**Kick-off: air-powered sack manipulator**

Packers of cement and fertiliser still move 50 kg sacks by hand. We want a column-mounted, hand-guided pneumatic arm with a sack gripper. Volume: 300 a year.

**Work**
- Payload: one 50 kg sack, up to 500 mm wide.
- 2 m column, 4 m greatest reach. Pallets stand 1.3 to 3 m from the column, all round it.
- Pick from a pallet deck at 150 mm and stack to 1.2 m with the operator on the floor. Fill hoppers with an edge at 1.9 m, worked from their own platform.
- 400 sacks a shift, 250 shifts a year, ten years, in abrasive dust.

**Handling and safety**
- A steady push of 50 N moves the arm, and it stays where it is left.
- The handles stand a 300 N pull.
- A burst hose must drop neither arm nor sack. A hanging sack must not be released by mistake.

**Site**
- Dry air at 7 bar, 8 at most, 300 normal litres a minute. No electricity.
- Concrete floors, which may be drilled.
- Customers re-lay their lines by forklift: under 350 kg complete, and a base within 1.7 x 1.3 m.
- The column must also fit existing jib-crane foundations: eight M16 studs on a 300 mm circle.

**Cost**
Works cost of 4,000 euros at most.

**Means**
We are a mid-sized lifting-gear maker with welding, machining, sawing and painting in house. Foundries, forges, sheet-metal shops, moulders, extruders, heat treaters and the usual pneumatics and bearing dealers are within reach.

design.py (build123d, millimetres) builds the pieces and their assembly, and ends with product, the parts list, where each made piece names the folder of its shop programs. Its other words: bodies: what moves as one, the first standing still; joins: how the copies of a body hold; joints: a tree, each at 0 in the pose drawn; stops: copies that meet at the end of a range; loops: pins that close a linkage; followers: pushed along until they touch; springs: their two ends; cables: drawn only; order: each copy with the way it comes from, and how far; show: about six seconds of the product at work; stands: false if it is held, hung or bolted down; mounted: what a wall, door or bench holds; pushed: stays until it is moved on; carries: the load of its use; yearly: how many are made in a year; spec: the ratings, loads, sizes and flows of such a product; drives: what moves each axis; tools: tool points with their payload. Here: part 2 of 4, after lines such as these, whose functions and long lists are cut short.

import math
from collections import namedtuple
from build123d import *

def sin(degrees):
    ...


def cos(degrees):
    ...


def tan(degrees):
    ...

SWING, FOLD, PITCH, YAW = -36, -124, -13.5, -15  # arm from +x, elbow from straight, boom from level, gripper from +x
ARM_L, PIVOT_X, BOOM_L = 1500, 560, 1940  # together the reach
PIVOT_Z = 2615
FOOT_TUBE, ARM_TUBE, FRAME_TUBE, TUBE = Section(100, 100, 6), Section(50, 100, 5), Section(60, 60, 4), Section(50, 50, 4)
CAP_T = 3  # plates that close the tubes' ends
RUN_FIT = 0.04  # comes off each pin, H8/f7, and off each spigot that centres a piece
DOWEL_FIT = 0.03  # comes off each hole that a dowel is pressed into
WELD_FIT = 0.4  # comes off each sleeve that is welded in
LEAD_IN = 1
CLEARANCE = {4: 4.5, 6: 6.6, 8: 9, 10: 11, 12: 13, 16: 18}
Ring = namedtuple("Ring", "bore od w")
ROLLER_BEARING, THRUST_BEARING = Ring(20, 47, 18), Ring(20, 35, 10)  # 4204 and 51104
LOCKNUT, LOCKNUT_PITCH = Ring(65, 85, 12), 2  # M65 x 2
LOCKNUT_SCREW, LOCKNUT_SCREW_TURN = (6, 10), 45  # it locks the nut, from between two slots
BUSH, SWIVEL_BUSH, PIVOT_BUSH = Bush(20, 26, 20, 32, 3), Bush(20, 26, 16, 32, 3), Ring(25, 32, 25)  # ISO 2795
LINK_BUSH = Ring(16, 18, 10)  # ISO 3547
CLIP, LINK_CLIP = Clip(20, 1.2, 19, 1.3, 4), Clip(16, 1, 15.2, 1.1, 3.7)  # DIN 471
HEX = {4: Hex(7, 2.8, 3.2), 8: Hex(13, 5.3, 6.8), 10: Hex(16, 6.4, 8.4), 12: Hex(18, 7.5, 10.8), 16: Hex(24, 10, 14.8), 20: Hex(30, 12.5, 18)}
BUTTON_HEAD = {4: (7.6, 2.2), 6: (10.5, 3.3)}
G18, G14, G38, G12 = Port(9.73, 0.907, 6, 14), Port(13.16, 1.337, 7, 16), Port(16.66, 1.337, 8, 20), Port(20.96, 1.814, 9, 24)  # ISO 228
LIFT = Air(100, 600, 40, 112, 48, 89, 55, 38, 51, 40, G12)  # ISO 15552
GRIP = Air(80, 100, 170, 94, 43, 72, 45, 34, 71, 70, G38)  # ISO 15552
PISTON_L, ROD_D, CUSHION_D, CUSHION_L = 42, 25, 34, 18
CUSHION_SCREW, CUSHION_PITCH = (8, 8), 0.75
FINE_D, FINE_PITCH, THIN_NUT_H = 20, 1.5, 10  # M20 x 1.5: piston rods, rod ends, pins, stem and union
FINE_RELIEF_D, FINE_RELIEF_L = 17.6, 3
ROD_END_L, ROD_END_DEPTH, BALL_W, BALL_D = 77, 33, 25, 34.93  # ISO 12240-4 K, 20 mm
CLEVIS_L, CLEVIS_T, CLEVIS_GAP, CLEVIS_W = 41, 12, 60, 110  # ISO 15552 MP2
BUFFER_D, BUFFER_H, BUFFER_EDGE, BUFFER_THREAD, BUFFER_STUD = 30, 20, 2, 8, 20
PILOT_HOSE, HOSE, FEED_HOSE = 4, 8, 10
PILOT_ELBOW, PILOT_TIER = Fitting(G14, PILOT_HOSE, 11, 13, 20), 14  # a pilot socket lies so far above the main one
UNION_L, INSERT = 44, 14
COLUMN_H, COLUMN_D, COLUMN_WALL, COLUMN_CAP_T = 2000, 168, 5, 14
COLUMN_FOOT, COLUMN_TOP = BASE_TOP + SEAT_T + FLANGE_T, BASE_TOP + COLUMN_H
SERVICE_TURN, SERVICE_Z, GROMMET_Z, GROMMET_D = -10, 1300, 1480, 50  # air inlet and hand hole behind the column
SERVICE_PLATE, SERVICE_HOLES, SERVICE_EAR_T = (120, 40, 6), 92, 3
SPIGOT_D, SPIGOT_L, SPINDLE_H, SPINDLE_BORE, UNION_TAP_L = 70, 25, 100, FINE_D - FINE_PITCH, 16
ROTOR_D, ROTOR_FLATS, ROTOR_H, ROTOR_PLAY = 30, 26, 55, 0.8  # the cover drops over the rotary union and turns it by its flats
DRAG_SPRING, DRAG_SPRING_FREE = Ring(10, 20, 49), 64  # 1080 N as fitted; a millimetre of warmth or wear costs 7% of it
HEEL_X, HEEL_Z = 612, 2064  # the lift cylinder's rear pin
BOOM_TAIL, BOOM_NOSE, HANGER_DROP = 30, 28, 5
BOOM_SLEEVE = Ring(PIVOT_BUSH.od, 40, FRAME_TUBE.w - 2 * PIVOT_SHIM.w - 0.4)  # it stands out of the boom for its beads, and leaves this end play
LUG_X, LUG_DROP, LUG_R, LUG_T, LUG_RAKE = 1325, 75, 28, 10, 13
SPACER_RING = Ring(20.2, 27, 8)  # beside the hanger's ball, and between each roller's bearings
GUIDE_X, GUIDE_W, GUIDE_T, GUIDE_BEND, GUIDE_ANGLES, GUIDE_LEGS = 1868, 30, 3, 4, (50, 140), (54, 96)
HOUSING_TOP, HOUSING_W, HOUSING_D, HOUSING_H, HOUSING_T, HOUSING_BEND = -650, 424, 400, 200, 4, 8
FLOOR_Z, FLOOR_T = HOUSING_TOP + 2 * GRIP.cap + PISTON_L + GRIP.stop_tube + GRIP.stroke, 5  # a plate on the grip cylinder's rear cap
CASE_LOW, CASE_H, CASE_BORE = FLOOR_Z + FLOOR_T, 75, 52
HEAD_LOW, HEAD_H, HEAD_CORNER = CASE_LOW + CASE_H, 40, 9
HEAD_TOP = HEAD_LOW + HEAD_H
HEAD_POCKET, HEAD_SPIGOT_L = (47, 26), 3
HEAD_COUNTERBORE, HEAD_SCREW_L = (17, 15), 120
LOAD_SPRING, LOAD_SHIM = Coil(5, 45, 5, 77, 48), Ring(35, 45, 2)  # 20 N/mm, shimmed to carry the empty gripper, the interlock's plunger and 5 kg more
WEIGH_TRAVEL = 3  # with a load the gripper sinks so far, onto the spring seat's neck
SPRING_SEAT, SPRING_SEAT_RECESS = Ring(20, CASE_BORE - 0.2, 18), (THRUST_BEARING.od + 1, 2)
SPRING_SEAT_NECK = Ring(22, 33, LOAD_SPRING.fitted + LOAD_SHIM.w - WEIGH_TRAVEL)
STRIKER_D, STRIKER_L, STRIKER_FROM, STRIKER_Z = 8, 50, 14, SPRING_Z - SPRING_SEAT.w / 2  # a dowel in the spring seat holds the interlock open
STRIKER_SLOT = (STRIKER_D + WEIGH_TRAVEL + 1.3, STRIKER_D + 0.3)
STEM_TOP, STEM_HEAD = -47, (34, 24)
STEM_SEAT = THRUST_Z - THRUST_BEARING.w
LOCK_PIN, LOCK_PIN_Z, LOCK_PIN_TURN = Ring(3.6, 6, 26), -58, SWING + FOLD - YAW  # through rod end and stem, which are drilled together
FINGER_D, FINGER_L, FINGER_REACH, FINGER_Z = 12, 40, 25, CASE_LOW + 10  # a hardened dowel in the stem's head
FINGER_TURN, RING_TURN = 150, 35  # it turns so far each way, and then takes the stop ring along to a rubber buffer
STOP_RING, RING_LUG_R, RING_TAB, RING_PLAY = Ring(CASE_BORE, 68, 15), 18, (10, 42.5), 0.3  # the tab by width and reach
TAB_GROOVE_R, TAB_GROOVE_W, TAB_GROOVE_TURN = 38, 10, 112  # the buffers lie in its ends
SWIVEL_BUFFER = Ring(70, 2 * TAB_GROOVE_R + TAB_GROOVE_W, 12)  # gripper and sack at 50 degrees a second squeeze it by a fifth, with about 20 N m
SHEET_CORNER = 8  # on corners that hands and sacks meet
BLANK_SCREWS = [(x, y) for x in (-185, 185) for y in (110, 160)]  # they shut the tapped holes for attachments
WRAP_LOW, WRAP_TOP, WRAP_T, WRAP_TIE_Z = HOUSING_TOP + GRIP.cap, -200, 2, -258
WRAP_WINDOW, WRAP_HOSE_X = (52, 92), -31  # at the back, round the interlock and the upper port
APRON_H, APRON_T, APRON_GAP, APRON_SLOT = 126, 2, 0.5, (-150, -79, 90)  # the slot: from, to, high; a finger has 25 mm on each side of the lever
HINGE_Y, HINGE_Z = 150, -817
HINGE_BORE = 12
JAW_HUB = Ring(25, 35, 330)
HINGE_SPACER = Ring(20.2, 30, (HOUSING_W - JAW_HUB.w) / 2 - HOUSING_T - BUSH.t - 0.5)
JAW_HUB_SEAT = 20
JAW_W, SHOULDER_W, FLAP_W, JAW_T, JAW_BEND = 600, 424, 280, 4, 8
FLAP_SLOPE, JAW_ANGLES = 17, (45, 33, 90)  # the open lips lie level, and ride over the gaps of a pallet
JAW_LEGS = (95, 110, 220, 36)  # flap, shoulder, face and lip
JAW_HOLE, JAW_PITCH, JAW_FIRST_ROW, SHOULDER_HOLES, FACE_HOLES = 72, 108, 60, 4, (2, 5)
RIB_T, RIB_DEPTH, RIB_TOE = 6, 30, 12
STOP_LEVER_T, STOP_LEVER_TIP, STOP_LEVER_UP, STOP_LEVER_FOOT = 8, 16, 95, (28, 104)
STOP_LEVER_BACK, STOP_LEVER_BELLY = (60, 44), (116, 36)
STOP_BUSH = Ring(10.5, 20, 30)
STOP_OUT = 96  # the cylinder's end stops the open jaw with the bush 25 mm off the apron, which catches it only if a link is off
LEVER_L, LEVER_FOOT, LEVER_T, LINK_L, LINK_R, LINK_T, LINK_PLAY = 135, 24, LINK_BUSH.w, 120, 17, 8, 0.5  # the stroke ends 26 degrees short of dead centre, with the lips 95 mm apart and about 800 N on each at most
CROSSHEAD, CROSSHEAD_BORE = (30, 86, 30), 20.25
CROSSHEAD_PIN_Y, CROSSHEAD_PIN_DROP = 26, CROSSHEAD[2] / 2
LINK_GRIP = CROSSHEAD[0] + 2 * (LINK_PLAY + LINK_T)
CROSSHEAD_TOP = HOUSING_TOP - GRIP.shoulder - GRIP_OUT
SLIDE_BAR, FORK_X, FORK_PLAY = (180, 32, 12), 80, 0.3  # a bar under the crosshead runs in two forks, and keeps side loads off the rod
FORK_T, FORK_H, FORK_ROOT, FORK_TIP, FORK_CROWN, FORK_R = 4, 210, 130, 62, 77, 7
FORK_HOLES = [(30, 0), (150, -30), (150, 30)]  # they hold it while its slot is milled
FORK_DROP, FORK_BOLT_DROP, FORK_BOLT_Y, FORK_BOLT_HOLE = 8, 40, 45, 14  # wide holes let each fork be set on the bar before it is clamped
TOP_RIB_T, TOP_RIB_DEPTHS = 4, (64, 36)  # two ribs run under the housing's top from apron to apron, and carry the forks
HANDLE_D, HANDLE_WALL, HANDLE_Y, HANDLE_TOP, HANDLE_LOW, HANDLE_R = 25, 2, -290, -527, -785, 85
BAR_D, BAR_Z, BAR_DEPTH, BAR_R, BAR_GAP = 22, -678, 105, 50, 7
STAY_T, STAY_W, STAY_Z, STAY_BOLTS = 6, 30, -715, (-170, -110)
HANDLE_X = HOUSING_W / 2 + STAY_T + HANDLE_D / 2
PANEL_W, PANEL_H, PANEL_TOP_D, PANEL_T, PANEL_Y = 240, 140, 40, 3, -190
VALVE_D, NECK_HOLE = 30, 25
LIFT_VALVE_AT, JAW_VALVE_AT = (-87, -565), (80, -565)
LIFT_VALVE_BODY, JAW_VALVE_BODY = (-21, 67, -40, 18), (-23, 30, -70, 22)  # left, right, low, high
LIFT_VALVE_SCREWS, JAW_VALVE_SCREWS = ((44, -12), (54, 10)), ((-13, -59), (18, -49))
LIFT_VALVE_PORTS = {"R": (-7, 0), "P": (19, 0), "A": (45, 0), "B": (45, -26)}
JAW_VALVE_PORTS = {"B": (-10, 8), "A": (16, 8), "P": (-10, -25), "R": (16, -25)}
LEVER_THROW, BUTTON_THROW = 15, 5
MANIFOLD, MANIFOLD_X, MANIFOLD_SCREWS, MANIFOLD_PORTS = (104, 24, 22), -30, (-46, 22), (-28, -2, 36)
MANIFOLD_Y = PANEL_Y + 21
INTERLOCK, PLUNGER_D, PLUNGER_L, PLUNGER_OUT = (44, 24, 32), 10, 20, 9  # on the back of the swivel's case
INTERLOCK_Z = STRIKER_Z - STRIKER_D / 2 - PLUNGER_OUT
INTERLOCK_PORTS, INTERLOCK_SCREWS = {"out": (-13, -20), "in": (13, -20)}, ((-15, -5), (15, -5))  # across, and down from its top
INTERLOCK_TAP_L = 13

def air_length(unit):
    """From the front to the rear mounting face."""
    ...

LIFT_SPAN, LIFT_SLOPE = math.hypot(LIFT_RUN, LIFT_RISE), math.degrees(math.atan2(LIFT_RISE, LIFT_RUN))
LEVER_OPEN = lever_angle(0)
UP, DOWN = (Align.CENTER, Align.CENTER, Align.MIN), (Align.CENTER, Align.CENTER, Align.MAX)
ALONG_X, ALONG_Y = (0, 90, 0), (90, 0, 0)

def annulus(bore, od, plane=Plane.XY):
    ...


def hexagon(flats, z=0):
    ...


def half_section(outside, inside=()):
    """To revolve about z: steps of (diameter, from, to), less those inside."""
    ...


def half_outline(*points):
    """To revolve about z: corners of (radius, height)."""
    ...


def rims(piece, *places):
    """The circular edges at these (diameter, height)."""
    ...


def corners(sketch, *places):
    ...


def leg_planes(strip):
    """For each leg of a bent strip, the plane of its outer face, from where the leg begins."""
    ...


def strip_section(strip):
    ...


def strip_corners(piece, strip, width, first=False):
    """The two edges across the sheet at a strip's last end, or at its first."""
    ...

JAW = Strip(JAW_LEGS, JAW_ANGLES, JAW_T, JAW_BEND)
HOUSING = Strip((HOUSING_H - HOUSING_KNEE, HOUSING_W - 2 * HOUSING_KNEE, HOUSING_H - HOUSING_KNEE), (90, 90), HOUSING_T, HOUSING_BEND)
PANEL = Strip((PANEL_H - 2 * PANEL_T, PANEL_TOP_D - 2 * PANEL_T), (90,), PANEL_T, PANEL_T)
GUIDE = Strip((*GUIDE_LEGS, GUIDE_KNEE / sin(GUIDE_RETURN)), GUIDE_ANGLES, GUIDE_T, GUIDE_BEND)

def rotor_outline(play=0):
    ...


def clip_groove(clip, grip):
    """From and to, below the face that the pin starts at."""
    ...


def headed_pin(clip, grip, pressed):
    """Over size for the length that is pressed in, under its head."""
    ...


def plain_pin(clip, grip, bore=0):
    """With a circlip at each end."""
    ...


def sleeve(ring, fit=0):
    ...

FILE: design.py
def make_boom_sleeve():
    return sleeve(BOOM_SLEEVE, WELD_FIT)


def make_rod_lug():
    """Its origin is the rod's pin; it rakes forward."""
    with BuildPart() as lug:
        with BuildSketch():
            Circle(LUG_R)
            Rectangle(2 * LUG_R, LUG_DROP, rotation=LUG_RAKE, align=(Align.CENTER, Align.MIN))
            split(bisect_by=Plane((0, LUG_DROP - TUBE.h / 2, 0), z_dir=(0, -1, 0)))
        extrude(amount=LUG_T)
        Hole(CLIP.d / 2)
    return lug.part


def make_rod_pin():
    return headed_pin(CLIP, TUBE.w, LUG_T)


def make_hanger_pin():
    return headed_pin(CLIP, TUBE.w, TUBE.wall)


def make_spacer_ring():
    return sleeve(SPACER_RING)


def make_hose_guide():
    with BuildPart() as guide:
        extrude(strip_section(GUIDE), GUIDE_W / 2, both=True)
    return guide.part


# ================================================================ hanger and gripper
STEM_THREAD_END = HEAD_TOP + SWIVEL_BUSH.t  # the thread stops at the bush


def make_stem():
    """Its origin is the face that carries the thrust bearing."""
    (head, high), journal = STEM_HEAD, SWIVEL_BUSH.bore - RUN_FIT
    thread, top = STEM_THREAD_END - STEM_SEAT, STEM_TOP - STEM_SEAT
    with BuildPart() as stem:
        revolve(half_section([(head, -high, 0), (journal, 0, thread - FINE_RELIEF_L), (FINE_RELIEF_D, thread - FINE_RELIEF_L, thread), (FINE_D, thread, top)]))
        chamfer(rims(stem, (head, -high), (FINE_D, top)), LEAD_IN)
        with Locations((0, 0, FINGER_Z - STEM_SEAT)):
            Cylinder((FINGER_D - DOWEL_FIT) / 2, 2 * head, rotation=ALONG_X, mode=Mode.SUBTRACT)
        with Locations(Pos(0, 0, LOCK_PIN_Z - STEM_SEAT) * Rot(0, 0, LOCK_PIN_TURN)):
            Cylinder(LOCK_PIN.od / 2, head, rotation=ALONG_X, mode=Mode.SUBTRACT)
    return stem.part


def make_stop_ring():
    """Lost motion between stem and case: the gripper makes a whole turn, and no more than its hoses allow."""
    free, (wide, tip) = 180 - FINGER_TURN, RING_TAB
    with BuildPart() as ring:
        with BuildSketch():
            Rectangle(tip, wide, align=(Align.MIN, Align.CENTER))
            Circle(tip, mode=Mode.INTERSECT)
            Circle(STOP_RING.od / 2)
            Circle(STOP_RING.bore / 2, mode=Mode.SUBTRACT)
            with Locations((FINGER_D / 2 / sin(free), 0)):
                reach = STOP_RING.bore / 2 - FINGER_D / 2
                Polygon((0, 0), (reach * cos(free), -reach * sin(free)), (reach * cos(free), reach * sin(free)), align=None)  # the lug; the finger lies flat on its flanks
            Circle(RING_LUG_R, mode=Mode.SUBTRACT)
        extrude(amount=STOP_RING.w)
    return ring.part


def tab_groove(start):
    with BuildSketch(mode=Mode.PRIVATE) as groove:
        with BuildLine(mode=Mode.PRIVATE) as path:
            CenterArc((0, 0), TAB_GROOVE_R, start, TAB_GROOVE_TURN - start)
        SlotArc(path.wire(), TAB_GROOVE_W)
    return groove.sketch


def make_swivel_buffer():
    """Glued into the groove by its round end; the stop ring's tab lands flat on the other."""
    with BuildPart() as buffer:
        with BuildSketch():
            add(tab_groove(RING_TURN))
            Circle(SWIVEL_BUFFER.bore / 2, mode=Mode.SUBTRACT)
            Rectangle(SWIVEL_BUFFER.od, RING_TAB[0], rotation=RING_TURN, align=(Align.MIN, Align.CENTER), mode=Mode.SUBTRACT)
        extrude(amount=SWIVEL_BUFFER.w)
    return buffer.part


def swivel_block(height, bore):
    """Square like the grip cylinder's caps, with holes for the screws that go into its tie rods."""
    with BuildPart() as block:
        with BuildSketch():
            RectangleRounded(GRIP.side, GRIP.side, HEAD_CORNER)
        extrude(amount=height)
        Hole(bore / 2)
        with GridLocations(GRIP.square, GRIP.square, 2, 2):
            Hole(CLEARANCE[10] / 2)
    return block.part


def make_swivel_floor():
    """The stop ring lies on it."""
    return swivel_block(FLOOR_T, COLLAR_HOLE)


RING_ROOM_H = STOP_RING.w + 1
CASE_BACK = Plane((0, GRIP.side / 2, 0), x_dir=(0, 0, 1), z_dir=(0, 1, 0))  # x runs up it
CASE_TAPS = [(INTERLOCK_Z + z - CASE_LOW, x) for x, z in INTERLOCK_SCREWS]
STRIKER_SLOT_Z = STRIKER_Z + WEIGH_TRAVEL / 2 - CASE_LOW


def make_swivel_case():
    """Guides the spring seat, and houses the stop ring and its buffers."""
    with BuildPart() as case:
        add(swivel_block(CASE_H, CASE_BORE))
        chamfer(rims(case, (CASE_BORE, CASE_H)), LEAD_IN / 2)
        with BuildSketch():
            Circle(STOP_RING.od / 2 + RING_PLAY)
            add(tab_groove(-TAB_GROOVE_TURN))
        extrude(amount=RING_ROOM_H, mode=Mode.SUBTRACT)
        with BuildSketch(CASE_BACK), Locations((STRIKER_SLOT_Z, 0)):
            SlotOverall(*STRIKER_SLOT)
        extrude(amount=-GRIP.side / 2, mode=Mode.SUBTRACT)
        with Locations(CASE_BACK), Locations(*CASE_TAPS):
            Hole(4 / 2, INTERLOCK_TAP_L)  # M4
    return case.part


def make_swivel_head():
    """Rests on the load spring; its spigot centres it in the case."""
    (pocket, deep), (counterbore, sunk) = HEAD_POCKET, HEAD_COUNTERBORE
    with BuildPart() as head:
        add(swivel_block(HEAD_H, SWIVEL_BUSH.od))
        revolve(half_section([(CASE_BORE - RUN_FIT, -HEAD_SPIGOT_L, 0)]))
        revolve(half_section([(pocket, -HEAD_SPIGOT_L, deep)]), mode=Mode.SUBTRACT)
        with Locations((0, 0, HEAD_H)), GridLocations(GRIP.square, GRIP.square, 2, 2):
            Hole(counterbore / 2, sunk)
    return head.part


def make_spring_seat():
    """Rides on the thrust bearing and carries the load spring; the striker keys it to the case."""
    (bore, od, high), neck, (recess, deep) = SPRING_SEAT, SPRING_SEAT_NECK, SPRING_SEAT_RECESS
    with BuildPart() as seat:
        revolve(half_section([(od, 0, high), (neck.od, high, high + neck.w)], [(recess, 0, deep), (bore, 0, high), (neck.bore, high, high + neck.w)]))
        chamfer(rims(seat, (od, 0), (od, high), (bore, deep), (neck.od, high + neck.w)), LEAD_IN / 2)
        with Locations((0, 0, high / 2)):
            Cylinder((STRIKER_D - DOWEL_FIT) / 2, od, rotation=ALONG_Y, align=DOWN, mode=Mode.SUBTRACT)
    return seat.part


def make_load_spring():
    return make_ring(Ring(LOAD_SPRING.od - 2 * LOAD_SPRING.wire, LOAD_SPRING.od, LOAD_SPRING.fitted))


COLLAR_HOLE = GRIP.collar + 0.3  # centres on the cylinder's collar
HOUSING_LOW = HOUSING_TOP - HOUSING_H
HINGE_HOLES = [(HINGE_Z - HOUSING_LOW, y) for y in (-HINGE_Y, HINGE_Y)]


def make_housing():
    """Lies on its left wall: x runs up that wall, y toward the handle."""
    with BuildPart() as housing:
        extrude(strip_section(HOUSING), HOUSING_D / 2, both=True)
        fillet(strip_corners(housing, HOUSING, HOUSING_D) + strip_corners(housing, HOUSING, HOUSING_D, first=True), SHEET_CORNER)
        with Locations(*HINGE_HOLES):
            Hole(CLIP.d / 2)
        with Locations(*[(STAY_Z - HOUSING_LOW, -y) for y in STAY_BOLTS]):
            Hole(CLEARANCE[10] / 2)
        with BuildSketch(leg_planes(HOUSING)[1]), Locations((HOUSING.legs[1] / 2, 0)):
            Circle(COLLAR_HOLE / 2)
            with GridLocations(GRIP.square, GRIP.square, 2, 2):
                Circle(CLEARANCE[10] / 2)
            with Locations(*[(x, -y) for x, y in BLANK_SCREWS]):
                Circle(6 / 2)  # M6
        extrude(amount=HOUSING_T, mode=Mode.SUBTRACT)
    return housing.part


def make_apron():
    left, right, high = APRON_SLOT
    with BuildPart() as apron:
        with BuildSketch() as outline:
            Rectangle(HOUSING_W - 2 * (HOUSING_T + APRON_GAP), APRON_H, align=(Align.CENTER, Align.MIN))
            fillet(outline.vertices().group_by(Axis.Y)[-1], HOUSING_BEND + 1)
            with Locations(((left + right) / 2, 0)):
                RectangleRounded(right - left, 2 * high, SHEET_CORNER, mode=Mode.SUBTRACT)  # the stop lever swings through
        extrude(amount=APRON_T)
    return apron.part


def make_housing_rib():
    """Welded under the housing's top and to both aprons; x runs down it."""
    (middle, end), half = TOP_RIB_DEPTHS, HOUSING_D / 2 - APRON_T
    with BuildPart() as rib:
        with BuildSketch() as outline:
            Polygon((0, -half), (end, -half), (middle, -FORK_ROOT / 2), (middle, FORK_ROOT / 2), (end, half), (0, half), align=None)
            fillet(outline.vertices().group_by(Axis.X)[-1], middle)
        extrude(amount=TOP_RIB_T)
        with Locations((FORK_BOLT_DROP, -FORK_BOLT_Y), (FORK_BOLT_DROP, FORK_BOLT_Y)):
            Hole(CLEARANCE[10] / 2)
    return rib.part


MANIFOLD_HOLES = [(PANEL_H, MANIFOLD_X + x, MANIFOLD_Y - PANEL_Y) for x in MANIFOLD_SCREWS]


def make_valve_panel():
    """Lies on its face: x runs up it."""
    with BuildPart() as panel:
        extrude(strip_section(PANEL), PANEL_W / 2, both=True)
        fillet(strip_corners(panel, PANEL, PANEL_W), SHEET_CORNER)
        for (x, z), screws in ((LIFT_VALVE_AT, LIFT_VALVE_SCREWS), (JAW_VALVE_AT, JAW_VALVE_SCREWS)):
            with Locations((z - HOUSING_TOP, x)):
                Hole(NECK_HOLE / 2)
                with Locations(*[(up, across) for across, up in screws]):
                    Hole(CLEARANCE[4] / 2)
        with Locations(*MANIFOLD_HOLES):
            Cylinder(CLEARANCE[4] / 2, 3 * PANEL_T, rotation=ALONG_X, mode=Mode.SUBTRACT)
    return panel.part


def make_hinge_shaft():
    return plain_pin(CLIP, HOUSING_W, HINGE_BORE)


def make_hinge_spacer():
    return sleeve(HINGE_SPACER)


def make_jaw():
    """Lies on its flap; z points into the jaw."""
    flap, shoulder, face, _ = leg_planes(JAW)
    with BuildPart() as jaw:
        extrude(strip_section(JAW), JAW_W / 2, both=True)
        fillet(strip_corners(jaw, JAW, JAW_W), 2 * SHEET_CORNER)
        with BuildSketch(shoulder):
            Polygon((0, FLAP_W / 2), (0, SHOULDER_W / 2), (JAW_LEGS[1], JAW_W / 2), (JAW_LEGS[1], JAW_W), (-2 * JAW_LEGS[0], JAW_W), (-2 * JAW_LEGS[0], FLAP_W / 2), align=None)
            mirror(about=Plane.XZ)
        extrude(amount=JAW_LEGS[0], both=True, mode=Mode.SUBTRACT)
        with BuildSketch(shoulder), Locations((JAW_LEGS[1] / 2, 0)), GridLocations(0, JAW_PITCH, 1, SHOULDER_HOLES):
            Circle(JAW_HOLE / 2)
        extrude(amount=JAW_T, mode=Mode.SUBTRACT)
        with BuildSketch(face), Locations((JAW_FIRST_ROW + JAW_PITCH / 2, 0)), GridLocations(JAW_PITCH, JAW_PITCH, *FACE_HOLES):
            Circle(JAW_HOLE / 2)
        extrude(amount=JAW_T, mode=Mode.SUBTRACT)
    return jaw.part


def make_jaw_hub():
    with BuildPart() as hub:
        revolve(half_section([(JAW_HUB.od, 0, JAW_HUB.w)], [(JAW_HUB.bore, 0, JAW_HUB.w), (BUSH.od, 0, JAW_HUB_SEAT), (BUSH.od, JAW_HUB.w - JAW_HUB_SEAT, JAW_HUB.w)]))
    return hub.part


def make_jaw_rib():
    """Under the flap and the shoulder; its origin is the hinge, and x runs along the flap."""
    bend, setback = JAW_ANGLES[0], JAW_BEND * tan(JAW_ANGLES[0] / 2)
    knee = Vector(JAW_HUB.od / 2 + JAW_LEGS[0] + setback, -JAW_T / 2)
    toe = knee + Vector(cos(bend), -sin(bend)) * JAW_LEGS[1]
    with BuildPart() as rib:
        with BuildSketch() as outline:
            Polygon((0, -RIB_DEPTH), toe - Vector(sin(bend), cos(bend)) * RIB_TOE, toe, knee, (0, knee.Y), align=None)
            fillet(corners(outline, (knee.X, knee.Y)), 2 * JAW_BEND)
            Circle(JAW_HUB.od / 2, mode=Mode.SUBTRACT)
        extrude(amount=RIB_T)
    return rib.part


def make_stop_lever():
    """Stands on the flap; its origin is the hinge, x points outward and y up."""
    heel, toe = (Vector(u, JAW_T / 2).rotate(Axis.Z, -FLAP_SLOPE) for u in STOP_LEVER_FOOT)
    tip = Vector(STOP_OUT, STOP_LEVER_UP)
    front, crown, back = (tip + Vector(cos(a), sin(a)) * STOP_LEVER_TIP for a in (35, 110, 185))
    with BuildPart() as lever:
        with BuildSketch():
            with BuildLine():
                Line(heel, toe)
                ThreePointArc(toe, STOP_LEVER_BELLY, front)
                ThreePointArc(front, crown, back)
                ThreePointArc(back, STOP_LEVER_BACK, heel)
            make_face()
        extrude(amount=STOP_LEVER_T)
        with Locations(tip):
            Hole(STOP_BUSH.bore / 2)
    return lever.part


def make_stop_bush():
    return sleeve(STOP_BUSH)


def make_drive_lever():
    """Sits astride the jaw's hub."""
    with BuildPart() as lever:
        with BuildSketch():
            Polygon((LINK_T / 2, -LEVER_FOOT), (LEVER_L, -LINK_R), (LEVER_L, LINK_R), (LINK_T / 2, LEVER_FOOT), align=None)
            with Locations((LEVER_L, 0)):
                Circle(LINK_R)
            Circle(JAW_HUB.od / 2, mode=Mode.SUBTRACT)
        extrude(amount=LEVER_T)
        with Locations((LEVER_L, 0)):
            Hole(LINK_BUSH.od / 2)
    return lever.part


def make_link():
    with BuildPart() as link:
        with BuildSketch(), Locations((LINK_L / 2, 0)):
            SlotCenterToCenter(LINK_L, 2 * LINK_R)
        extrude(amount=LINK_T)
        with Locations((0, 0), (LINK_L, 0)):
            Hole(LINK_CLIP.d / 2)
    return link.part


def make_link_pin():
    return headed_pin(LINK_CLIP, LINK_GRIP, LINK_T)


def make_crosshead():
    with BuildPart() as crosshead:
        Box(*CROSSHEAD, align=DOWN)
        Hole(CROSSHEAD_BORE / 2)
        with Locations((0, -CROSSHEAD_PIN_Y, -CROSSHEAD_PIN_DROP), (0, CROSSHEAD_PIN_Y, -CROSSHEAD_PIN_DROP)):
            Cylinder(LINK_BUSH.od / 2, CROSSHEAD[0], rotation=ALONG_X, mode=Mode.SUBTRACT)
    return crosshead.part


def make_slide_bar():
    with BuildPart() as bar:
        Box(*SLIDE_BAR, align=DOWN)
        Hole(CROSSHEAD_BORE / 2)
    return bar.part


FORK_GAP = SLIDE_BAR[1] + FORK_PLAY


def make_guide_fork(gap=FORK_GAP):
    """Bolted to a rib of the housing; x runs down it."""
    with BuildPart() as fork:
        with BuildSketch() as outline:
            Polygon((0, -FORK_ROOT / 2), (FORK_H, -FORK_TIP / 2), (FORK_H, FORK_TIP / 2), (0, FORK_ROOT / 2), align=None)
            fillet(outline.vertices(), SHEET_CORNER)
            with Locations((FORK_CROWN + (FORK_GAP - gap) / 2, 0)):
                RectangleRounded(FORK_H, gap, FORK_R, align=(Align.MIN, Align.CENTER), mode=Mode.SUBTRACT)
        extrude(amount=FORK_T)
        with Locations(*FORK_HOLES):
            Hole(CLEARANCE[6] / 2)
        with Locations(*[(FORK_BOLT_DROP - FORK_DROP, side * FORK_BOLT_Y) for side in (-1, 1)]):
            Hole(FORK_BOLT_HOLE / 2)
    return fork.part


def bent_u(d, depth, radius):
    """A tube that starts and ends on y = 0, as wide as the handle."""
    with BuildPart() as tube:
        with BuildLine() as path:
            FilletPolyline((-HANDLE_X, 0), (-HANDLE_X, depth), (HANDLE_X, depth), (HANDLE_X, 0), radius=radius)
        sweep(annulus(d - 2 * HANDLE_WALL, d, Plane((-HANDLE_X, 0, 0), z_dir=(0, 1, 0))), path.line)
    return tube.part


def make_handle_loop():
    return bent_u(HANDLE_D, HANDLE_TOP - HANDLE_LOW, HANDLE_R)


def make_handle_cap():
    with BuildPart() as cap:
        Cylinder(HANDLE_D / 2, CAP_T, align=UP)
    return cap.part


def make_handle_bar():
    with BuildPart() as bar:
        add(bent_u(BAR_D, BAR_DEPTH, BAR_R))
        with Locations((-HANDLE_X, -BAR_GAP), (HANDLE_X, -BAR_GAP)):
            Hole(HANDLE_D / 2)  # cope
    return bar.part


def make_handle_stay():
    """Its origin is where it touches the loop."""
    first, last = -HANDLE_D / 2, STAY_BOLTS[1] - HANDLE_Y + STAY_W / 2
    with BuildPart() as stay:
        with BuildSketch(), Locations(((first + last) / 2, 0)):
            RectangleRounded(last - first, STAY_W, STAY_T)
        extrude(amount=STAY_T)
        with Locations(*[(y - HANDLE_Y, 0) for y in STAY_BOLTS]):
            Hole(CLEARANCE[10] / 2)
    return stay.part


# ================================================================ bought: fasteners
def hex_prism(flats, low, high):
    """With its corners turned off at both ends."""
    reach = flats / 2 / cos(30) + 0.01
    edge = (reach - flats / 2) * tan(30)
    with BuildPart() as prism:
        extrude(hexagon(flats, low), high - low)
        revolve(half_outline((0, low), (flats / 2 - 0.01, low), (reach, low + edge), (reach, high - edge), (flats / 2 - 0.01, high), (0, high)), mode=Mode.INTERSECT)
    return prism.part


def make_hex_bolt(d, length):
    with BuildPart() as bolt:
        add(hex_prism(HEX[d].flats, 0, HEX[d].head))
        Cylinder(d / 2, length, align=DOWN)
        chamfer(rims(bolt, (d, -length)), 0.6)
    return bolt.part


def make_nut(d, height=None, nylon=False):
    flats, height = HEX[d].flats, height or HEX[d].nut
    with BuildPart() as nut:
        add(hex_prism(flats, 0, height))
        if nylon:
            top = height + max(1.8, 0.3 * d)
            revolve(half_outline((0, height), (0.47 * flats, height), (0.4 * flats, top), (0, top)))
        Hole(d / 2)
    return nut.part

def make_cap_screw(d, length):
    with BuildPart() as screw:
        head = 1.6 * d if d > 4 else 7
        revolve(half_section([(head, 0, d), (d, -length, 0)]))
        chamfer(rims(screw, (head, d), (d, -length)), 0.06 * d)
        extrude(hexagon(0.8 * d, d), -0.55 * d, mode=Mode.SUBTRACT)
    return screw.part


def make_button_screw(d, length):
    head, high = BUTTON_HEAD[d]
    with BuildPart() as screw:
        revolve(half_outline((0, -length), (d / 2, -length), (d / 2, 0), (head / 2, 0), (head / 2, 0.2 * high), (0.4 * head, 0.65 * high), (0.42 * d, high), (0, high)))
        extrude(hexagon(0.64 * d, high), -0.6 * high, mode=Mode.SUBTRACT)
    return screw.part


def make_ring(ring):
    with BuildPart() as washer:
        extrude(annulus(ring.bore, ring.od), ring.w)
    return washer.part


def make_set_screw(d, length):
    with BuildPart() as screw:
        Cylinder(d / 2, length, align=DOWN)
        chamfer(rims(screw, (d, -length)), 0.6)
        extrude(hexagon(d / 2), -d / 2, mode=Mode.SUBTRACT)
    return screw.part


def make_dowel(d, length):
    with BuildPart() as dowel:
        Cylinder(d / 2, length, align=UP)
        chamfer(dowel.edges().filter_by(GeomType.CIRCLE), d / 10)
    return dowel.part


def make_spring_pin(pin):
    with BuildPart() as tube:
        extrude(annulus(pin.bore, pin.od), pin.w / 2, both=True)
        chamfer(tube.edges().filter_by(GeomType.CIRCLE).group_by(SortBy.RADIUS)[-1], pin.od / 10)
        Box(0.12 * pin.od, pin.od, pin.w, align=(Align.CENTER, Align.MIN, Align.CENTER), mode=Mode.SUBTRACT)
    return tube.part


def make_drag_spring():
    return make_ring(DRAG_SPRING)


def make_circlip(clip):
    inner, width, gap = clip.groove / 2, 0.13 * clip.d, 0.18 * clip.d
    with BuildPart() as ring:
        with BuildSketch():
            with Locations((0, 0.2 * width)):
                Circle(inner + 0.8 * width)
            Rectangle(gap + 2 * clip.lug, inner + clip.lug, align=(Align.CENTER, Align.MAX))
            Circle(inner + clip.lug, mode=Mode.INTERSECT)
            Circle(inner, mode=Mode.SUBTRACT)
            Rectangle(gap, clip.d, align=(Align.CENTER, Align.MAX), mode=Mode.SUBTRACT)
            with PolarLocations(inner + clip.lug / 2, 2, -110, 40, endpoint=True):
                Circle(clip.lug / 4.5, mode=Mode.SUBTRACT)
        extrude(amount=clip.t)
    return ring.part


def make_bore_circlip(clip):
    outer, width, gap = clip.groove / 2, 0.084 * clip.d, 0.12 * clip.d
    with BuildPart() as ring:
        with BuildSketch():
            Circle(outer)
            with Locations((0, -0.2 * width)):
                Circle(outer - 0.8 * width, mode=Mode.SUBTRACT)
            with Locations((0, -outer)):
                Rectangle(gap + 2 * clip.lug, 2 * clip.lug)
            Circle(outer, mode=Mode.INTERSECT)
            Rectangle(gap, clip.d, align=(Align.CENTER, Align.MAX), mode=Mode.SUBTRACT)
            with PolarLocations(outer - clip.lug / 2, 2, -103, 26, endpoint=True):
                Circle(clip.lug / 5, mode=Mode.SUBTRACT)
        extrude(amount=clip.t)
    return ring.part


LOCKNUT_SEAT = Rot(0, 0, LOCKNUT_SCREW_TURN) * Pos(LOCKNUT.od / 2, 0, LOCKNUT.w / 2) * Rot(*ALONG_X)


def make_locknut():
    with BuildPart() as nut:
        extrude(annulus(LOCKNUT.bore, LOCKNUT.od), LOCKNUT.w)
        chamfer(rims(nut, (LOCKNUT.od, 0)), 2)
        with PolarLocations(LOCKNUT.od / 2, 4):
            Box(6, 7, 2 * LOCKNUT.w, mode=Mode.SUBTRACT)
        with Locations(LOCKNUT_SEAT):
            Hole(LOCKNUT_SCREW[0] / 2, LOCKNUT.od / 4)
    return nut.part


def make_grease_nipple():
    with BuildPart() as nipple:
        with BuildSketch():
            RegularPolygon(7 / 2, 6, major_radius=False, rotation=30)
        extrude(amount=3)
        revolve(half_outline((0, -5.5), (2.4, -5.5), (3, -4.9), (3, 3), (2.45, 4.4), (2.45, 5.8), (3.25, 6.8), (3.25, 7.9), (1.6, 10.5), (0, 10.5)))
        revolve(half_section([(2.5, -5.5, 3), (2, 10, 10.5)]), mode=Mode.SUBTRACT)
    return nipple.part


# ================================================================ bought: bearings and seals
# Pressed bushes, seal cases and seal lips are sold over size; they are drawn at their fitted size
def make_outer_ring(bearing):
    slope = tan(bearing.angle)
    with BuildPart() as ring:
        Cylinder(bearing.od / 2, bearing.cup, align=UP)
        fillet(rims(ring, (bearing.od, 0)), bearing.r)
        Cone(0.04 - bearing.apex * slope, 0.04 + (bearing.cup - bearing.apex) * slope, bearing.cup, align=UP, mode=Mode.SUBTRACT)
    return ring.part


def make_inner_ring(bearing):
    """With its rollers and cage."""
    half, long, roller = bearing.angle - bearing.lean, 0.68 * bearing.b, bearing.roller
    front, low, high = (bearing.t - share * bearing.b for share in (1, 0.87, 0.19))
    r_low, r_high = ((z - bearing.apex) * tan(bearing.lean - half) + 0.05 for z in (low, high))
    cage, flare = (bearing.bore + bearing.od) / 4 + 0.2 * roller, 0.41 * bearing.b * tan(bearing.lean)
    with BuildPart() as ring:
        with Locations((0, 0, (low + high) / 2)):
            Cone(cage - flare, cage + flare, 0.82 * bearing.b)
            Cone(cage - flare - 0.12 * roller, cage + flare - 0.12 * roller, 0.82 * bearing.b, mode=Mode.SUBTRACT)
        with Locations(*[Rot(0, 0, 360 * k / bearing.n) * Pos(0, 0, bearing.apex) * Rot(0, bearing.lean, 0) * Pos(0, 0, bearing.s) for k in range(bearing.n)]):
            Cone((bearing.s - long / 2) * tan(half), (bearing.s + long / 2) * tan(half), long)
        revolve(half_outline((bearing.bore / 2, front), (r_low + 0.12 * roller, front), (r_low + 0.12 * roller, low), (r_low, low), (r_high, high),
                             (r_high + 0.35 * roller, high), (r_high + 0.35 * roller, bearing.t), (bearing.bore / 2, bearing.t)))
        fillet(rims(ring, (bearing.bore, bearing.t)), bearing.r)
    return ring.part


def make_ball_bearing_ring(outer):
    with BuildPart() as ring:
        extrude(annulus(*((28.8, ROLLER_BEARING.od) if outer else (ROLLER_BEARING.bore, 28.6))), ROLLER_BEARING.w)
        chamfer(ring.edges().filter_by(GeomType.CIRCLE).group_by(SortBy.RADIUS)[-1 if outer else 0], LEAD_IN / 2)
    return ring.part


THRUST_BALL, THRUST_BALLS, THRUST_TRACK = 5.56, 13, (THRUST_BEARING.bore + THRUST_BEARING.od) / 4


def make_thrust_washer(bore):
    with BuildPart() as washer:
        extrude(annulus(bore, THRUST_BEARING.od), 3.5)
        chamfer(washer.edges().filter_by(GeomType.CIRCLE).group_by(Axis.Z)[0], LEAD_IN / 2)
        with Locations((0, 0, THRUST_BEARING.w / 2 + 0.09)):
            Torus(THRUST_TRACK, 2.89, mode=Mode.SUBTRACT)
    return washer.part


def make_thrust_balls():
    with BuildPart() as balls:
        extrude(annulus(2 * THRUST_TRACK - 6.5, 2 * THRUST_TRACK + 6.5), 1, both=True)
        with PolarLocations(THRUST_TRACK, THRUST_BALLS):
            Sphere(THRUST_BALL / 2)
    return balls.part


def make_shaft_seal(seal):
    r, h, w = seal.bore / 2, (seal.od - seal.bore) / 2, seal.w
    case = [(0.93, 0), (1, 0.1), (1, 0.9), (0.93, 1), (0.76, 1), (0.72, 0.95), (0.72, 0.28)]
    lip = [(0.3, 0.28), (0.25, 0.42), (0.3, 0.56), (0.4, 0.66), (0.36, 0.88), (0.23, 0.95), (0, 0.72), (0.2, 0.28), (0.22, 0)]
    with BuildPart() as ring:
        revolve(half_outline(*[(r + a * h, b * w) for a, b in case], *[(r + a * w, b * w) for a, b in lip]))
    return ring.part


def make_bush(bush):
    with BuildPart() as ring:
        revolve(half_section([(bush.flange, 0, bush.t), (bush.od, bush.t - bush.length, 0)], [(bush.bore, bush.t - bush.length, bush.t)]))
        chamfer(rims(ring, (bush.bore, bush.t), (bush.od, bush.t - bush.length)), 0.6)
    return ring.part


def make_link_bush():
    with BuildPart() as bush:
        extrude(annulus(LINK_BUSH.bore, LINK_BUSH.od), LINK_BUSH.w)
        chamfer(bush.edges().filter_by(GeomType.CIRCLE), 0.2)
        Box(0.2, LINK_BUSH.od, LINK_BUSH.w, align=(Align.CENTER, Align.MIN, Align.MIN), mode=Mode.SUBTRACT)  # the joint of the wrapped strip
    return bush.part


def make_rod_end():
    with BuildPart() as eye:
        Cylinder(23, 18, rotation=ALONG_Y)
        fillet(eye.edges().filter_by(GeomType.CIRCLE), 2.7)
        revolve(half_section([(27.5, -ROD_END_L, -20)]))
        extrude(hexagon(HEX[FINE_D].flats, -ROD_END_L), 10)
        revolve(half_section([(FINE_D, -ROD_END_L, ROD_END_DEPTH - ROD_END_L)]), mode=Mode.SUBTRACT)
        Sphere(BALL_D / 2 + 0.03, mode=Mode.SUBTRACT)
        with Locations((0, 0, LOCK_PIN_Z)):
            Cylinder(LOCK_PIN.od / 2, BALL_D, rotation=ALONG_X, mode=Mode.SUBTRACT)
    return eye.part


def make_rod_end_ball():
    with BuildPart() as ball:
        Sphere(BALL_D / 2)
        Box(BALL_D, BALL_W, BALL_D, mode=Mode.INTERSECT)
        Cylinder(CLIP.d / 2, BALL_W, rotation=ALONG_Y, mode=Mode.SUBTRACT)
    return ball.part


def make_buffer():
    with BuildPart() as buffer:
        revolve(half_section([(BUFFER_D, 0, BUFFER_H), (BUFFER_THREAD, -BUFFER_STUD, 0)]))
        fillet(rims(buffer, (BUFFER_D, BUFFER_H)), BUFFER_EDGE)
    return buffer.part


# ================================================================ bought: air cylinders
# The front mounting face lies on z = 0, the rod points to +z and the ports to +y.
TIE_ROD_D, TIE_NUT, TIE_TAP_L = 8, (15, 24), 18
PISTON_SEAL_Z, PISTON_SEAL_W, GUIDE_RING_W = (4, 30), 8, 10


def tie_places(unit):
    return [(x * unit.square / 2, y * unit.square / 2) for x, y in ((1, 1), (-1, 1), (-1, -1), (1, -1))]


LOBE_D = 19


def make_cylinder_barrel(unit):
    with BuildPart() as barrel:
        with BuildSketch(Plane.XY.offset(-unit.cap)):
            Circle(unit.bore / 2 + 4)
            with PolarLocations(0, 2, 45, 180):
                SlotCenterToCenter(unit.square * math.sqrt(2), LOBE_D)
            Circle(unit.bore / 2, mode=Mode.SUBTRACT)
            with Locations(*tie_places(unit)):
                Circle(TIE_ROD_D / 2, mode=Mode.SUBTRACT)
        extrude(amount=2 * unit.cap - air_length(unit))
    return barrel.part


def cushion_seat(unit):
    """Beside a cap's port."""
    return Plane((unit.side / 4, unit.side / 2, -unit.cap / 2), x_dir=(1, 0, 0), z_dir=(0, 1, 0)).location


def cylinder_cap(unit):
    """The mounting face lies on z = 0, the cushion's pocket opens toward -z."""
    with BuildPart() as cap:
        with BuildSketch():
            RectangleRounded(unit.side, unit.side, HEAD_CORNER)
        extrude(amount=-unit.cap)
        chamfer(cap.edges().group_by(Axis.Z)[-1], 1.5)
        with PolarLocations(unit.side / 2 - 12, 4):
            Box(12, unit.square - 34, 8, mode=Mode.SUBTRACT)  # cast pockets
        with Locations(*tie_places(unit)):
            CounterBoreHole(TIE_ROD_D / 2, TIE_NUT[0] / 2, TIE_NUT[1])
        revolve(half_section([(CUSHION_D + 0.4, -unit.cap, -12)]), mode=Mode.SUBTRACT)
        with Locations(Plane((0, unit.side / 2, -unit.cap / 2), x_dir=(1, 0, 0), z_dir=(0, 1, 0))):
            CounterBoreHole(4, unit.port.d / 2, unit.port.length + 2, unit.side / 2)
        with Locations(cushion_seat(unit)):
            Hole(CUSHION_SCREW[0] / 2, CUSHION_SCREW[1] + 2)
    return cap.part


def make_cushion_screw():
    d, long = CUSHION_SCREW
    with BuildPart() as screw:
        Cylinder(d / 2, long, align=DOWN)
        chamfer(rims(screw, (d, 0)), 0.6)
        Box(d, 1, 3, mode=Mode.SUBTRACT)
    return screw.part


def make_front_cap(unit):
    with BuildPart() as cap:
        add(cylinder_cap(unit))
        Cylinder(unit.collar / 2, unit.nose, align=UP)
        chamfer(rims(cap, (unit.collar, unit.nose)), 2)
        if unit.stop_tube:
            extrude(annulus(CUSHION_D + 0.4, unit.collar, Plane.XY.offset(-unit.cap)), -unit.stop_tube)
        Hole(ROD_D / 2 + 0.1)
        revolve(half_section([(ROD_D + 10, unit.nose - 10, unit.nose - 2)]), mode=Mode.SUBTRACT)
    return cap.part


def make_rear_cap(unit):
    with BuildPart() as cap:
        add(cylinder_cap(unit))
        Cylinder(unit.collar / 2, 4, align=UP)
    return cap.part


def make_tie_rod(unit):
    """With its two sleeve nuts, which take the mounting screws."""
    (nut, high), end = TIE_NUT, -air_length(unit)
    with BuildPart() as rod:
        revolve(half_section([(nut, -high, 0), (TIE_ROD_D, end, 0), (nut, end, end + high)], [(10, -TIE_TAP_L, 0), (10, end, end + TIE_TAP_L)]))
    return rod.part


def make_rod_seal():
    with BuildPart() as seal:
        r = ROD_D / 2
        revolve(half_outline((r, 0), (r + 2.5, 3), (r + 5, 0), (r + 5, 8), (r, 8), (r + 1, 5)))
    return seal.part


def make_piston(unit):
    """With its cushion sleeves; its rear face lies on z = 0."""
    with BuildPart() as piston:
        revolve(half_section([(unit.bore - 0.2, 0, PISTON_L), (CUSHION_D, -CUSHION_L, PISTON_L + CUSHION_L)], [(ROD_D, 0, PISTON_L + CUSHION_L)]))
        for z, w, deep in (*[(z, PISTON_SEAL_W, 6) for z in PISTON_SEAL_Z], ((PISTON_L - GUIDE_RING_W) / 2, GUIDE_RING_W, 2)):
            extrude(annulus(unit.bore - 2 * deep, unit.bore, Plane.XY.offset(z)), w, mode=Mode.SUBTRACT)
    return piston.part


def make_piston_seal(unit):
    r = unit.bore / 2
    with BuildPart() as seal:
        revolve(half_outline((r - 6, 0), (r - 3, 3), (r, 0), (r - 1, PISTON_SEAL_W), (r - 6, PISTON_SEAL_W)))
    return seal.part


def make_guide_ring(unit):
    return make_ring(Ring(unit.bore - 4, unit.bore - 0.06, GUIDE_RING_W))


def rod_shoulder(unit):
    return air_length(unit) - unit.cap + unit.shoulder


def make_piston_rod(unit):
    shoulder = rod_shoulder(unit)
    with BuildPart() as rod:
        revolve(half_section([(ROD_D, 0, shoulder), (FINE_D, shoulder, shoulder + unit.thread)]))
        chamfer(rims(rod, (FINE_D, shoulder + unit.thread)), LEAD_IN)
        with Locations((-22, 0, shoulder), (22, 0, shoulder)):
            Box(22, ROD_D, 7, align=DOWN, mode=Mode.SUBTRACT)  # spanner flats
    return rod.part


def make_rear_clevis():
    """Its origin is the pin, which lies along y."""
    with BuildPart() as clevis:
        with BuildSketch(Plane.XZ):
            Circle(CLIP.d)
            Rectangle(2 * CLIP.d, CLEVIS_L, align=(Align.CENTER, Align.MIN))
            Circle(CLIP.d / 2, mode=Mode.SUBTRACT)
        extrude(amount=CLEVIS_W / 2, both=True)
        Box(LIFT.side, CLEVIS_GAP, 2 * CLEVIS_L, mode=Mode.SUBTRACT)
        with BuildSketch(Plane.XY.offset(CLEVIS_L)):
            RectangleRounded(LIFT.side, LIFT.side, HEAD_CORNER)
        extrude(amount=-CLEVIS_T)
        with Locations((0, 0, CLEVIS_L)):
            Hole(LIFT.collar / 2 + 0.1, 5)
            with Locations(*tie_places(LIFT)):
                Hole(CLEARANCE[10] / 2)
    return clevis.part


# ================================================================ bought: valves and fittings
def make_elbow(fitting, throttle=False):
    """Push-in elbow; the hose goes in from +x."""
    port, tube, body, rise, reach = fitting
    with BuildPart() as elbow:
        Cylinder(port.d / 2, port.length, align=DOWN)
        extrude(hexagon(port.flats), 5.5)
        Cylinder(body / 2, rise + body / 2, align=UP)
        fillet(rims(elbow, (body, rise + body / 2)), body / 5)
        if throttle:
            revolve(half_section([(5, rise, 34), (11, 29, 36)]))
        with Locations(Pos(0, 0, rise) * Rot(*ALONG_X)):
            Cylinder(body / 2 - 0.5, reach - 3, align=UP)
            Cylinder(tube / 2 + 2, reach, align=UP)
            Cylinder(tube / 2 - 1.5, reach, align=UP, mode=Mode.SUBTRACT)
        with Locations(Pos(reach, 0, rise) * Rot(*ALONG_X)):
            Cylinder(tube / 2, INSERT, align=DOWN, mode=Mode.SUBTRACT)
        revolve(half_section([(tube - 2, -port.length, rise + tube / 2)]), mode=Mode.SUBTRACT)
    return elbow.part


def make_piloted_elbow(fitting, turn, button=False):
    """With a socket for a pilot hose above the main one, turned from it by so many degrees."""
    tier = fitting.rise + PILOT_TIER
    top = tier + PILOT_ELBOW.body / 2
    with BuildPart() as elbow:
        add(make_elbow(fitting))
        revolve(half_section([(fitting.body - 3, fitting.rise + fitting.body / 2, top)]))
        if button:
            revolve(half_section([(8, top, top + 5)]))
        with Locations(Rot(0, 0, turn) * Pos(0, 0, tier) * Rot(*ALONG_X)):
            Cylinder(PILOT_HOSE / 2 + 2, PILOT_ELBOW.reach, align=UP)
            with Locations((0, 0, PILOT_ELBOW.reach)):
                Cylinder(PILOT_HOSE / 2, INSERT, align=DOWN, mode=Mode.SUBTRACT)
    return elbow.part


def make_union(first, second):
    """Push-in connector along z."""
    end = UNION_L / 2
    with BuildPart() as union:
        outside = [(first + 3, -end, 0), (first + 7, 3 - end, -4), (second + 3, 0, end), (second + 7, 4, end - 3)]
        revolve(half_section(outside, [(first, -end, INSERT - end), (HOSE - 2, -end, end), (second, end - INSERT, end)]))
    return union.part


def make_silencer(port, throttle=False):
    with BuildPart() as silencer:
        extrude(hexagon(port.flats), 4)
        revolve(half_outline((0, -port.length), (port.d / 2, -port.length), (port.d / 2, 4), (port.d / 2 - 3, 7), (0, 7)))
        if throttle:
            extrude(hexagon(10, 7), 3)
            Cylinder(3, 13, align=UP)
        revolve(half_section([(port.d - 6, -port.length, 3)]), mode=Mode.SUBTRACT)
    return silencer.part


STATOR_THREAD_L, STATOR_HEX, STATOR_STEM = 12, (32, 6), (14, 30)  # a box spanner passes over the rotor onto the hexagon
STATOR_Z = COLUMN_TOP + SPINDLE_H
ROTOR_Z, ROTOR_FOOT = STATOR_Z + STATOR_HEX[1] + 1, 17


def make_union_stator():
    stem, high = STATOR_STEM
    with BuildPart() as stator:
        extrude(hexagon(STATOR_HEX[0]), STATOR_HEX[1])
        revolve(half_section([(FINE_D, -STATOR_THREAD_L, 0), (stem, 0, high)]))
        revolve(half_section([(FEED_HOSE, -STATOR_THREAD_L, INSERT - STATOR_THREAD_L), (HOSE, 0, high)]), mode=Mode.SUBTRACT)
    return stator.part


def make_union_rotor():
    stem, high = STATOR_STEM
    with BuildPart() as rotor:
        revolve(half_outline((0, 0), (ROTOR_D / 2, 0), (ROTOR_D / 2, ROTOR_FOOT), (10, 27), (8.5, 37), (8.5, ROTOR_H - 3), (6.5, ROTOR_H - 3), (6.5, ROTOR_H), (0, ROTOR_H)))
        extrude(rotor_outline(), ROTOR_H, mode=Mode.INTERSECT)
        revolve(half_section([(stem + 0.1, 0, STATOR_Z + high - ROTOR_Z + 0.1), (HOSE, 0, ROTOR_H), (FEED_HOSE, ROTOR_H - INSERT, ROTOR_H)]), mode=Mode.SUBTRACT)
    return rotor.part


VALVE_TAP_L, LEVER_D, BEZEL_H, BUTTON_D = 10, 8, 12, 18
MUSHROOM = (NECK_HOLE - 1.5, 34, 44)  # diameter, from, to: fingers get behind it


def valve_body(outline, screws, ports):
    """Lies against the panel on z = 0; its neck stands out to +z."""
    left, right, low, high = outline
    with BuildPart() as body:
        with BuildSketch(), Locations(((left + right) / 2, (low + high) / 2)):
            RectangleRounded(right - left, high - low, 2)
        extrude(amount=-VALVE_D)
        Cylinder(NECK_HOLE / 2 - 0.5, BEZEL_H, align=UP)
        with Locations(*screws):
            Hole(4 / 2, VALVE_TAP_L)
        with Locations(*[(x, y, -VALVE_D) for x, y in ports.values()]):
            Cylinder(G14.d / 2, G14.length + 2, align=UP, mode=Mode.SUBTRACT)
    return body.part


def make_lift_valve():
    with BuildPart() as valve:
        add(valve_body(LIFT_VALVE_BODY, LIFT_VALVE_SCREWS, LIFT_VALVE_PORTS))
        Sphere(LEVER_D - 0.95, mode=Mode.SUBTRACT)
        throat = LEVER_D / 2 / cos(LEVER_THROW)
        Cone(throat, throat + BEZEL_H * tan(LEVER_THROW), BEZEL_H, align=UP, mode=Mode.SUBTRACT)
    return valve.part


def make_lift_lever():
    with BuildPart() as lever:
        Sphere(LEVER_D - 1)
        Cylinder(LEVER_D / 2, 40, align=UP)
        revolve(half_outline((0, 34), (6, 34), (12, 52), (12, 58), (8, 63), (0, 64)))
    return lever.part


def make_jaw_valve():
    with BuildPart() as valve:
        add(valve_body(JAW_VALVE_BODY, JAW_VALVE_SCREWS, JAW_VALVE_PORTS))
        revolve(half_section([(10.1, 0, BEZEL_H), (BUTTON_D + 0.1, -6 - BUTTON_THROW, BUTTON_THROW)]), mode=Mode.SUBTRACT)
    return valve.part


def make_jaw_button():
    """Pushed to close and pulled to open; let go, it centres itself and the jaws stop."""
    head, low, high = MUSHROOM
    with BuildPart() as button:
        revolve(half_section([(BUTTON_D, -6, 0), (10, 0, low), MUSHROOM]))
        fillet(rims(button, (head, low), (head, high)), 3)
    return button.part


def make_bezel():
    """The ring that screws on the jaw valve's neck."""
    with BuildPart() as bezel:
        revolve(half_section([(38, 0, BEZEL_H)], [(NECK_HOLE - 1, 0, 8), (32, 8, BEZEL_H)]))
        fillet(rims(bezel, (38, BEZEL_H)), 2)
    return bezel.part


def make_manifold():
    """Two ports on top and one behind; the non-return valve sits under the inlet."""
    long, wide, high = MANIFOLD
    with BuildPart() as block:
        Box(long, wide, high, align=UP)
        fillet(block.edges().filter_by(Axis.Z), 3)
        with Locations(*[(x, 0) for x in MANIFOLD_SCREWS]):
            Hole(CLEARANCE[4] / 2)
        with Locations(*[(x, 0, high) for x in MANIFOLD_PORTS[:2]]):
            Hole(G14.d / 2, G14.length + 2)
        with Locations(Plane((MANIFOLD_PORTS[2], wide / 2, high / 2), z_dir=(0, 1, 0))):
            Hole(G14.d / 2, G14.length + 2)
    return block.part


def make_interlock():
    """Its origin is where the plunger leaves it; the ports look to +y."""
    with BuildPart() as block:
        Box(*INTERLOCK, align=DOWN)
        fillet(block.edges().filter_by(Axis.Y), 2)
        Hole(PLUNGER_D / 2 + 0.05, PLUNGER_L - PLUNGER_OUT + 0.5)
        with Locations(*[(x, 0, z) for x, z in INTERLOCK_SCREWS]):
            Cylinder(CLEARANCE[4] / 2, INTERLOCK[1], rotation=ALONG_Y, mode=Mode.SUBTRACT)
        with Locations(*[Plane((x, INTERLOCK[1] / 2, z), z_dir=(0, 1, 0)) for x, z in INTERLOCK_PORTS.values()]):
            Hole(G14.d / 2, G14.length + 2)
    return block.part


def make_interlock_plunger():
    """Pressed in, it holds the valve open; 2 mm further out the valve is shut."""
    with BuildPart() as plunger:
        revolve(half_section([(PLUNGER_D, PLUNGER_OUT - PLUNGER_L, PLUNGER_OUT)]))
        chamfer(rims(plunger, (PLUNGER_D, PLUNGER_OUT)), LEAD_IN)
    return plunger.part


SERVICE_AXIS, SERVICE_OUTLET, FILTER_X, DUMP_X, SERVICE_DROP, SERVICE_H = 28, 38, 12, -36, 45, 46
SERVICE_FRONT, BOWL_SEAT = 2 * SERVICE_AXIS - 1, -SERVICE_DROP - SERVICE_H / 2
BOWL_THREAD, KNOB_SPINDLE = (40, 1.5, 8), (8, 6)


def make_service_body():
    """Dump valve and filter-regulator on one wall plate; y points away from the column."""
    with BuildPart() as body:
        with Locations((0, SERVICE_EAR_T / 2, 0)):
            Box(SERVICE_PLATE[0] - 10, SERVICE_EAR_T, SERVICE_PLATE[1] + 10)
        with Locations(((DUMP_X - 20 + SERVICE_OUTLET) / 2, SERVICE_AXIS, -SERVICE_DROP)):
            Box(SERVICE_OUTLET - DUMP_X + 20, 2 * SERVICE_AXIS - 2, SERVICE_H)
        with Locations((FILTER_X, SERVICE_AXIS, -SERVICE_DROP)):
            Cylinder(17, 75, align=UP)  # the regulator's knob
        with Locations((DUMP_X, SERVICE_AXIS, -SERVICE_DROP)):
            Cylinder(6, 62, align=DOWN)  # the coupling's plug
            Hole(3.5, 62)
        with Locations(Plane((DUMP_X, SERVICE_FRONT, -SERVICE_DROP), z_dir=(0, 1, 0))):
            Cylinder(KNOB_SPINDLE[0] / 2, KNOB_SPINDLE[1], align=UP)
        with Locations(*[(x * SERVICE_HOLES / 2, 0, 0) for x in (-1, 1)]):
            Cylinder(CLEARANCE[6] / 2, 4 * SERVICE_EAR_T, rotation=ALONG_Y, mode=Mode.SUBTRACT)
        with Locations(Plane((SERVICE_OUTLET, SERVICE_AXIS, -SERVICE_DROP), z_dir=(1, 0, 0))):
            CounterBoreHole(4, G14.d / 2, G14.length + 2, SERVICE_OUTLET - DUMP_X)
        with Locations(Plane((FILTER_X, SERVICE_FRONT, -SERVICE_DROP), z_dir=(0, 1, 0))):
            Hole(G18.d / 2, G18.length + 2)
        with Locations((FILTER_X, SERVICE_AXIS, BOWL_SEAT)):
            Cylinder(BOWL_THREAD[0] / 2, BOWL_THREAD[2] + 2, align=UP, mode=Mode.SUBTRACT)
    return body.part


def make_filter_bowl():
    r, high = BOWL_THREAD[0] / 2, BOWL_THREAD[2]
    with BuildPart() as bowl:
        revolve(half_outline((0, -92), (4, -92), (4, -80), (16, -76), (22, -62), (22, 0), (r, 0), (r, high), (r - 3, high), (r - 3, -61), (13, -73), (0, -76)))
    return bowl.part


def make_gauge():
    with BuildPart() as gauge:
        revolve(half_section([(G18.d, -G18.length, 0), (G18.flats, 0, 8), (42, 8, 30)], [(37, 28, 30)]))
    return gauge.part


def make_dump_knob():
    with BuildPart() as knob:
        Cylinder(14, 8, align=UP)
        Box(8, 36, 22, align=UP)
        Cylinder(KNOB_SPINDLE[0] / 2, KNOB_SPINDLE[1], align=UP, mode=Mode.SUBTRACT)
        with Locations((0, 11, 15)):
            Cylinder(3.5, 8, rotation=ALONG_X, mode=Mode.SUBTRACT)  # for a padlock
    return knob.part


def make_grommet():
    """Shuts the hand hole round the feed hose, and follows the pipe's curve; its origin is on the column's axis."""
    inside = COLUMN_D - 2 * COLUMN_WALL
    with BuildPart() as grommet:
        for d, bore, od in ((GROMMET_D + 8, COLUMN_D, COLUMN_D + 4), (GROMMET_D, inside, COLUMN_D), (GROMMET_D + 2, inside - 4, inside)):
            with BuildPart():
                extrude(annulus(FEED_HOSE + 2, d, -Plane.XZ), COLUMN_D)
                extrude(annulus(bore, od), d, both=True, mode=Mode.INTERSECT)
    return grommet.part


def make_cable_tie(w, h, radius, hoses=(-12, 12)):
    """Closed round a section of w x h and the hoses that lie on it, from and to."""
    top, strap, (left, right) = h / 2 + FEED_HOSE + 0.5, 1.3, hoses
    with BuildPart() as tie:
        with BuildSketch(Plane.YZ):
            for grown, mode in ((strap, Mode.ADD), (0, Mode.SUBTRACT)):
                with BuildSketch(mode=mode) as loop:
                    RectangleRounded(w + 2 * grown, h + 2 * grown, radius + grown)
                    shoulder = (w / 2 - radius / 3 + grown, h / 2 - radius / 3 + grown)
                    Polygon((-shoulder[0], 0), (shoulder[0], 0), shoulder, (right + grown / 2, top + grown), (left - grown / 2, top + grown), (-shoulder[0], shoulder[1]), align=None)
        extrude(amount=2.4, both=True)
        with Locations((0, (left + right) / 2, top)):
            Box(8, 8, 6, align=UP)
    return tie.part


WRAP_W, WRAP_R = GRIP.side + 2 * WRAP_T, HEAD_CORNER + WRAP_T


def make_wrap():
    high, barrel = WRAP_TOP - WRAP_LOW, GRIP.square + LOBE_D
    with BuildPart() as wrap:
        with BuildSketch():
            RectangleRounded(WRAP_W, WRAP_W, WRAP_R)
            RectangleRounded(barrel, barrel, LOBE_D / 2, mode=Mode.SUBTRACT)
        extrude(amount=high)
        with BuildSketch(Plane.XY.offset(FLOOR_Z - GRIP.cap - WRAP_LOW)):
            RectangleRounded(GRIP.side, GRIP.side, HEAD_CORNER)
        extrude(amount=high, mode=Mode.SUBTRACT)
        with Locations((0, WRAP_W / 2, high)):
            Box(WRAP_WINDOW[0], WRAP_W, WRAP_WINDOW[1], align=DOWN, mode=Mode.SUBTRACT)
    return wrap.part


# ================================================================ where things stand
def facing(origin, z_dir, x_dir=None):
    return Plane(origin, x_dir=x_dir, z_dir=z_dir).location


def upright(x, y, z):
    """For a plate that stands in the xz plane, or a pin along y: its own z points to -y."""
    return Pos(x, y, z) * Rot(90, 0, 0)


def pair(x, inner, thickness, z):
    """Two upright plates whose inner faces lie at y = -inner and +inner."""
    return [upright(x, -inner, z), upright(x, inner + thickness, z)]


def both_ends(place, width):
    """Looking outward from both ends of a length along the place's z."""
    return [place * Pos(0, 0, width / 2), place * FLIP * Pos(0, 0, width / 2)]


def across(frame, x, z):
    """On a link's middle plane, looking to the link's +y."""
    return frame * Pos(x, 0, z) * Rot(-90, 0, 0)


def clip_at(pin, clip, grip):
    return pin * Pos(0, 0, clip_groove(clip, grip)[1] + (clip.slot - clip.t) / 2)


FLIP, WORLD = Rot(180, 0, 0), Location()
HALVES = [Rot(0, 0, 0), Rot(0, 0, 180)]
ARM = Rot(0, 0, SWING)
ELBOW = ARM * Pos(ARM_L, 0, 0) * Rot(0, 0, FOLD)
BOOM = ELBOW * Pos(PIVOT_X, 0, PIVOT_Z) * Rot(0, -PITCH, 0)
HEEL = ELBOW * Pos(HEEL_X, 0, HEEL_Z) * Rot(0, 90 - LIFT_SLOPE, 0)
LIFT_AT = HEEL * Pos(0, 0, CLEVIS_L + air_length(LIFT))
ROD_EYE = HEEL * Pos(0, 0, LIFT_SPAN)
TIP = Pos((BOOM * Pos(BOOM_L, 0, -HANGER_DROP)).position)
HANGER, GRIPPER = TIP * Rot(0, 0, SWING + FOLD), TIP * Rot(0, 0, YAW)
GRIP_AT = GRIPPER * facing((0, 0, HOUSING_TOP), (0, 0, -1), (0, 1, 0))
SIDES = [GRIPPER * half for half in HALVES]  # near and far
JAWS = [side * facing((0, -HINGE_Y, HINGE_Z), (-1, 0, 0), (0, -1, 0)) for side in SIDES]  # x outward, y up
FLAPS = [jaw * Rot(0, 0, -FLAP_SLOPE) for jaw in JAWS]
LEVER_TIP = Vector(cos(LEVER_OPEN), sin(LEVER_OPEN)) * LEVER_L
CROSS_PIN = Vector(CROSSHEAD_PIN_Y - HINGE_Y, CROSSHEAD_TOP - CROSSHEAD_PIN_DROP - HINGE_Z)
LINKS = [jaw * facing(CROSS_PIN, (0, 0, 1), LEVER_TIP - CROSS_PIN) for jaw in JAWS]
LINK_PINS = [link * Pos(x, 0, LINK_GRIP / 2) for link in LINKS for x in (0, LINK_L)]
LINK_BUSHES = [end for link in LINKS for x in (0, LINK_L) for end in both_ends(link * Pos(x, 0, 0), CROSSHEAD[0] - 2 * LINK_BUSH.w)]
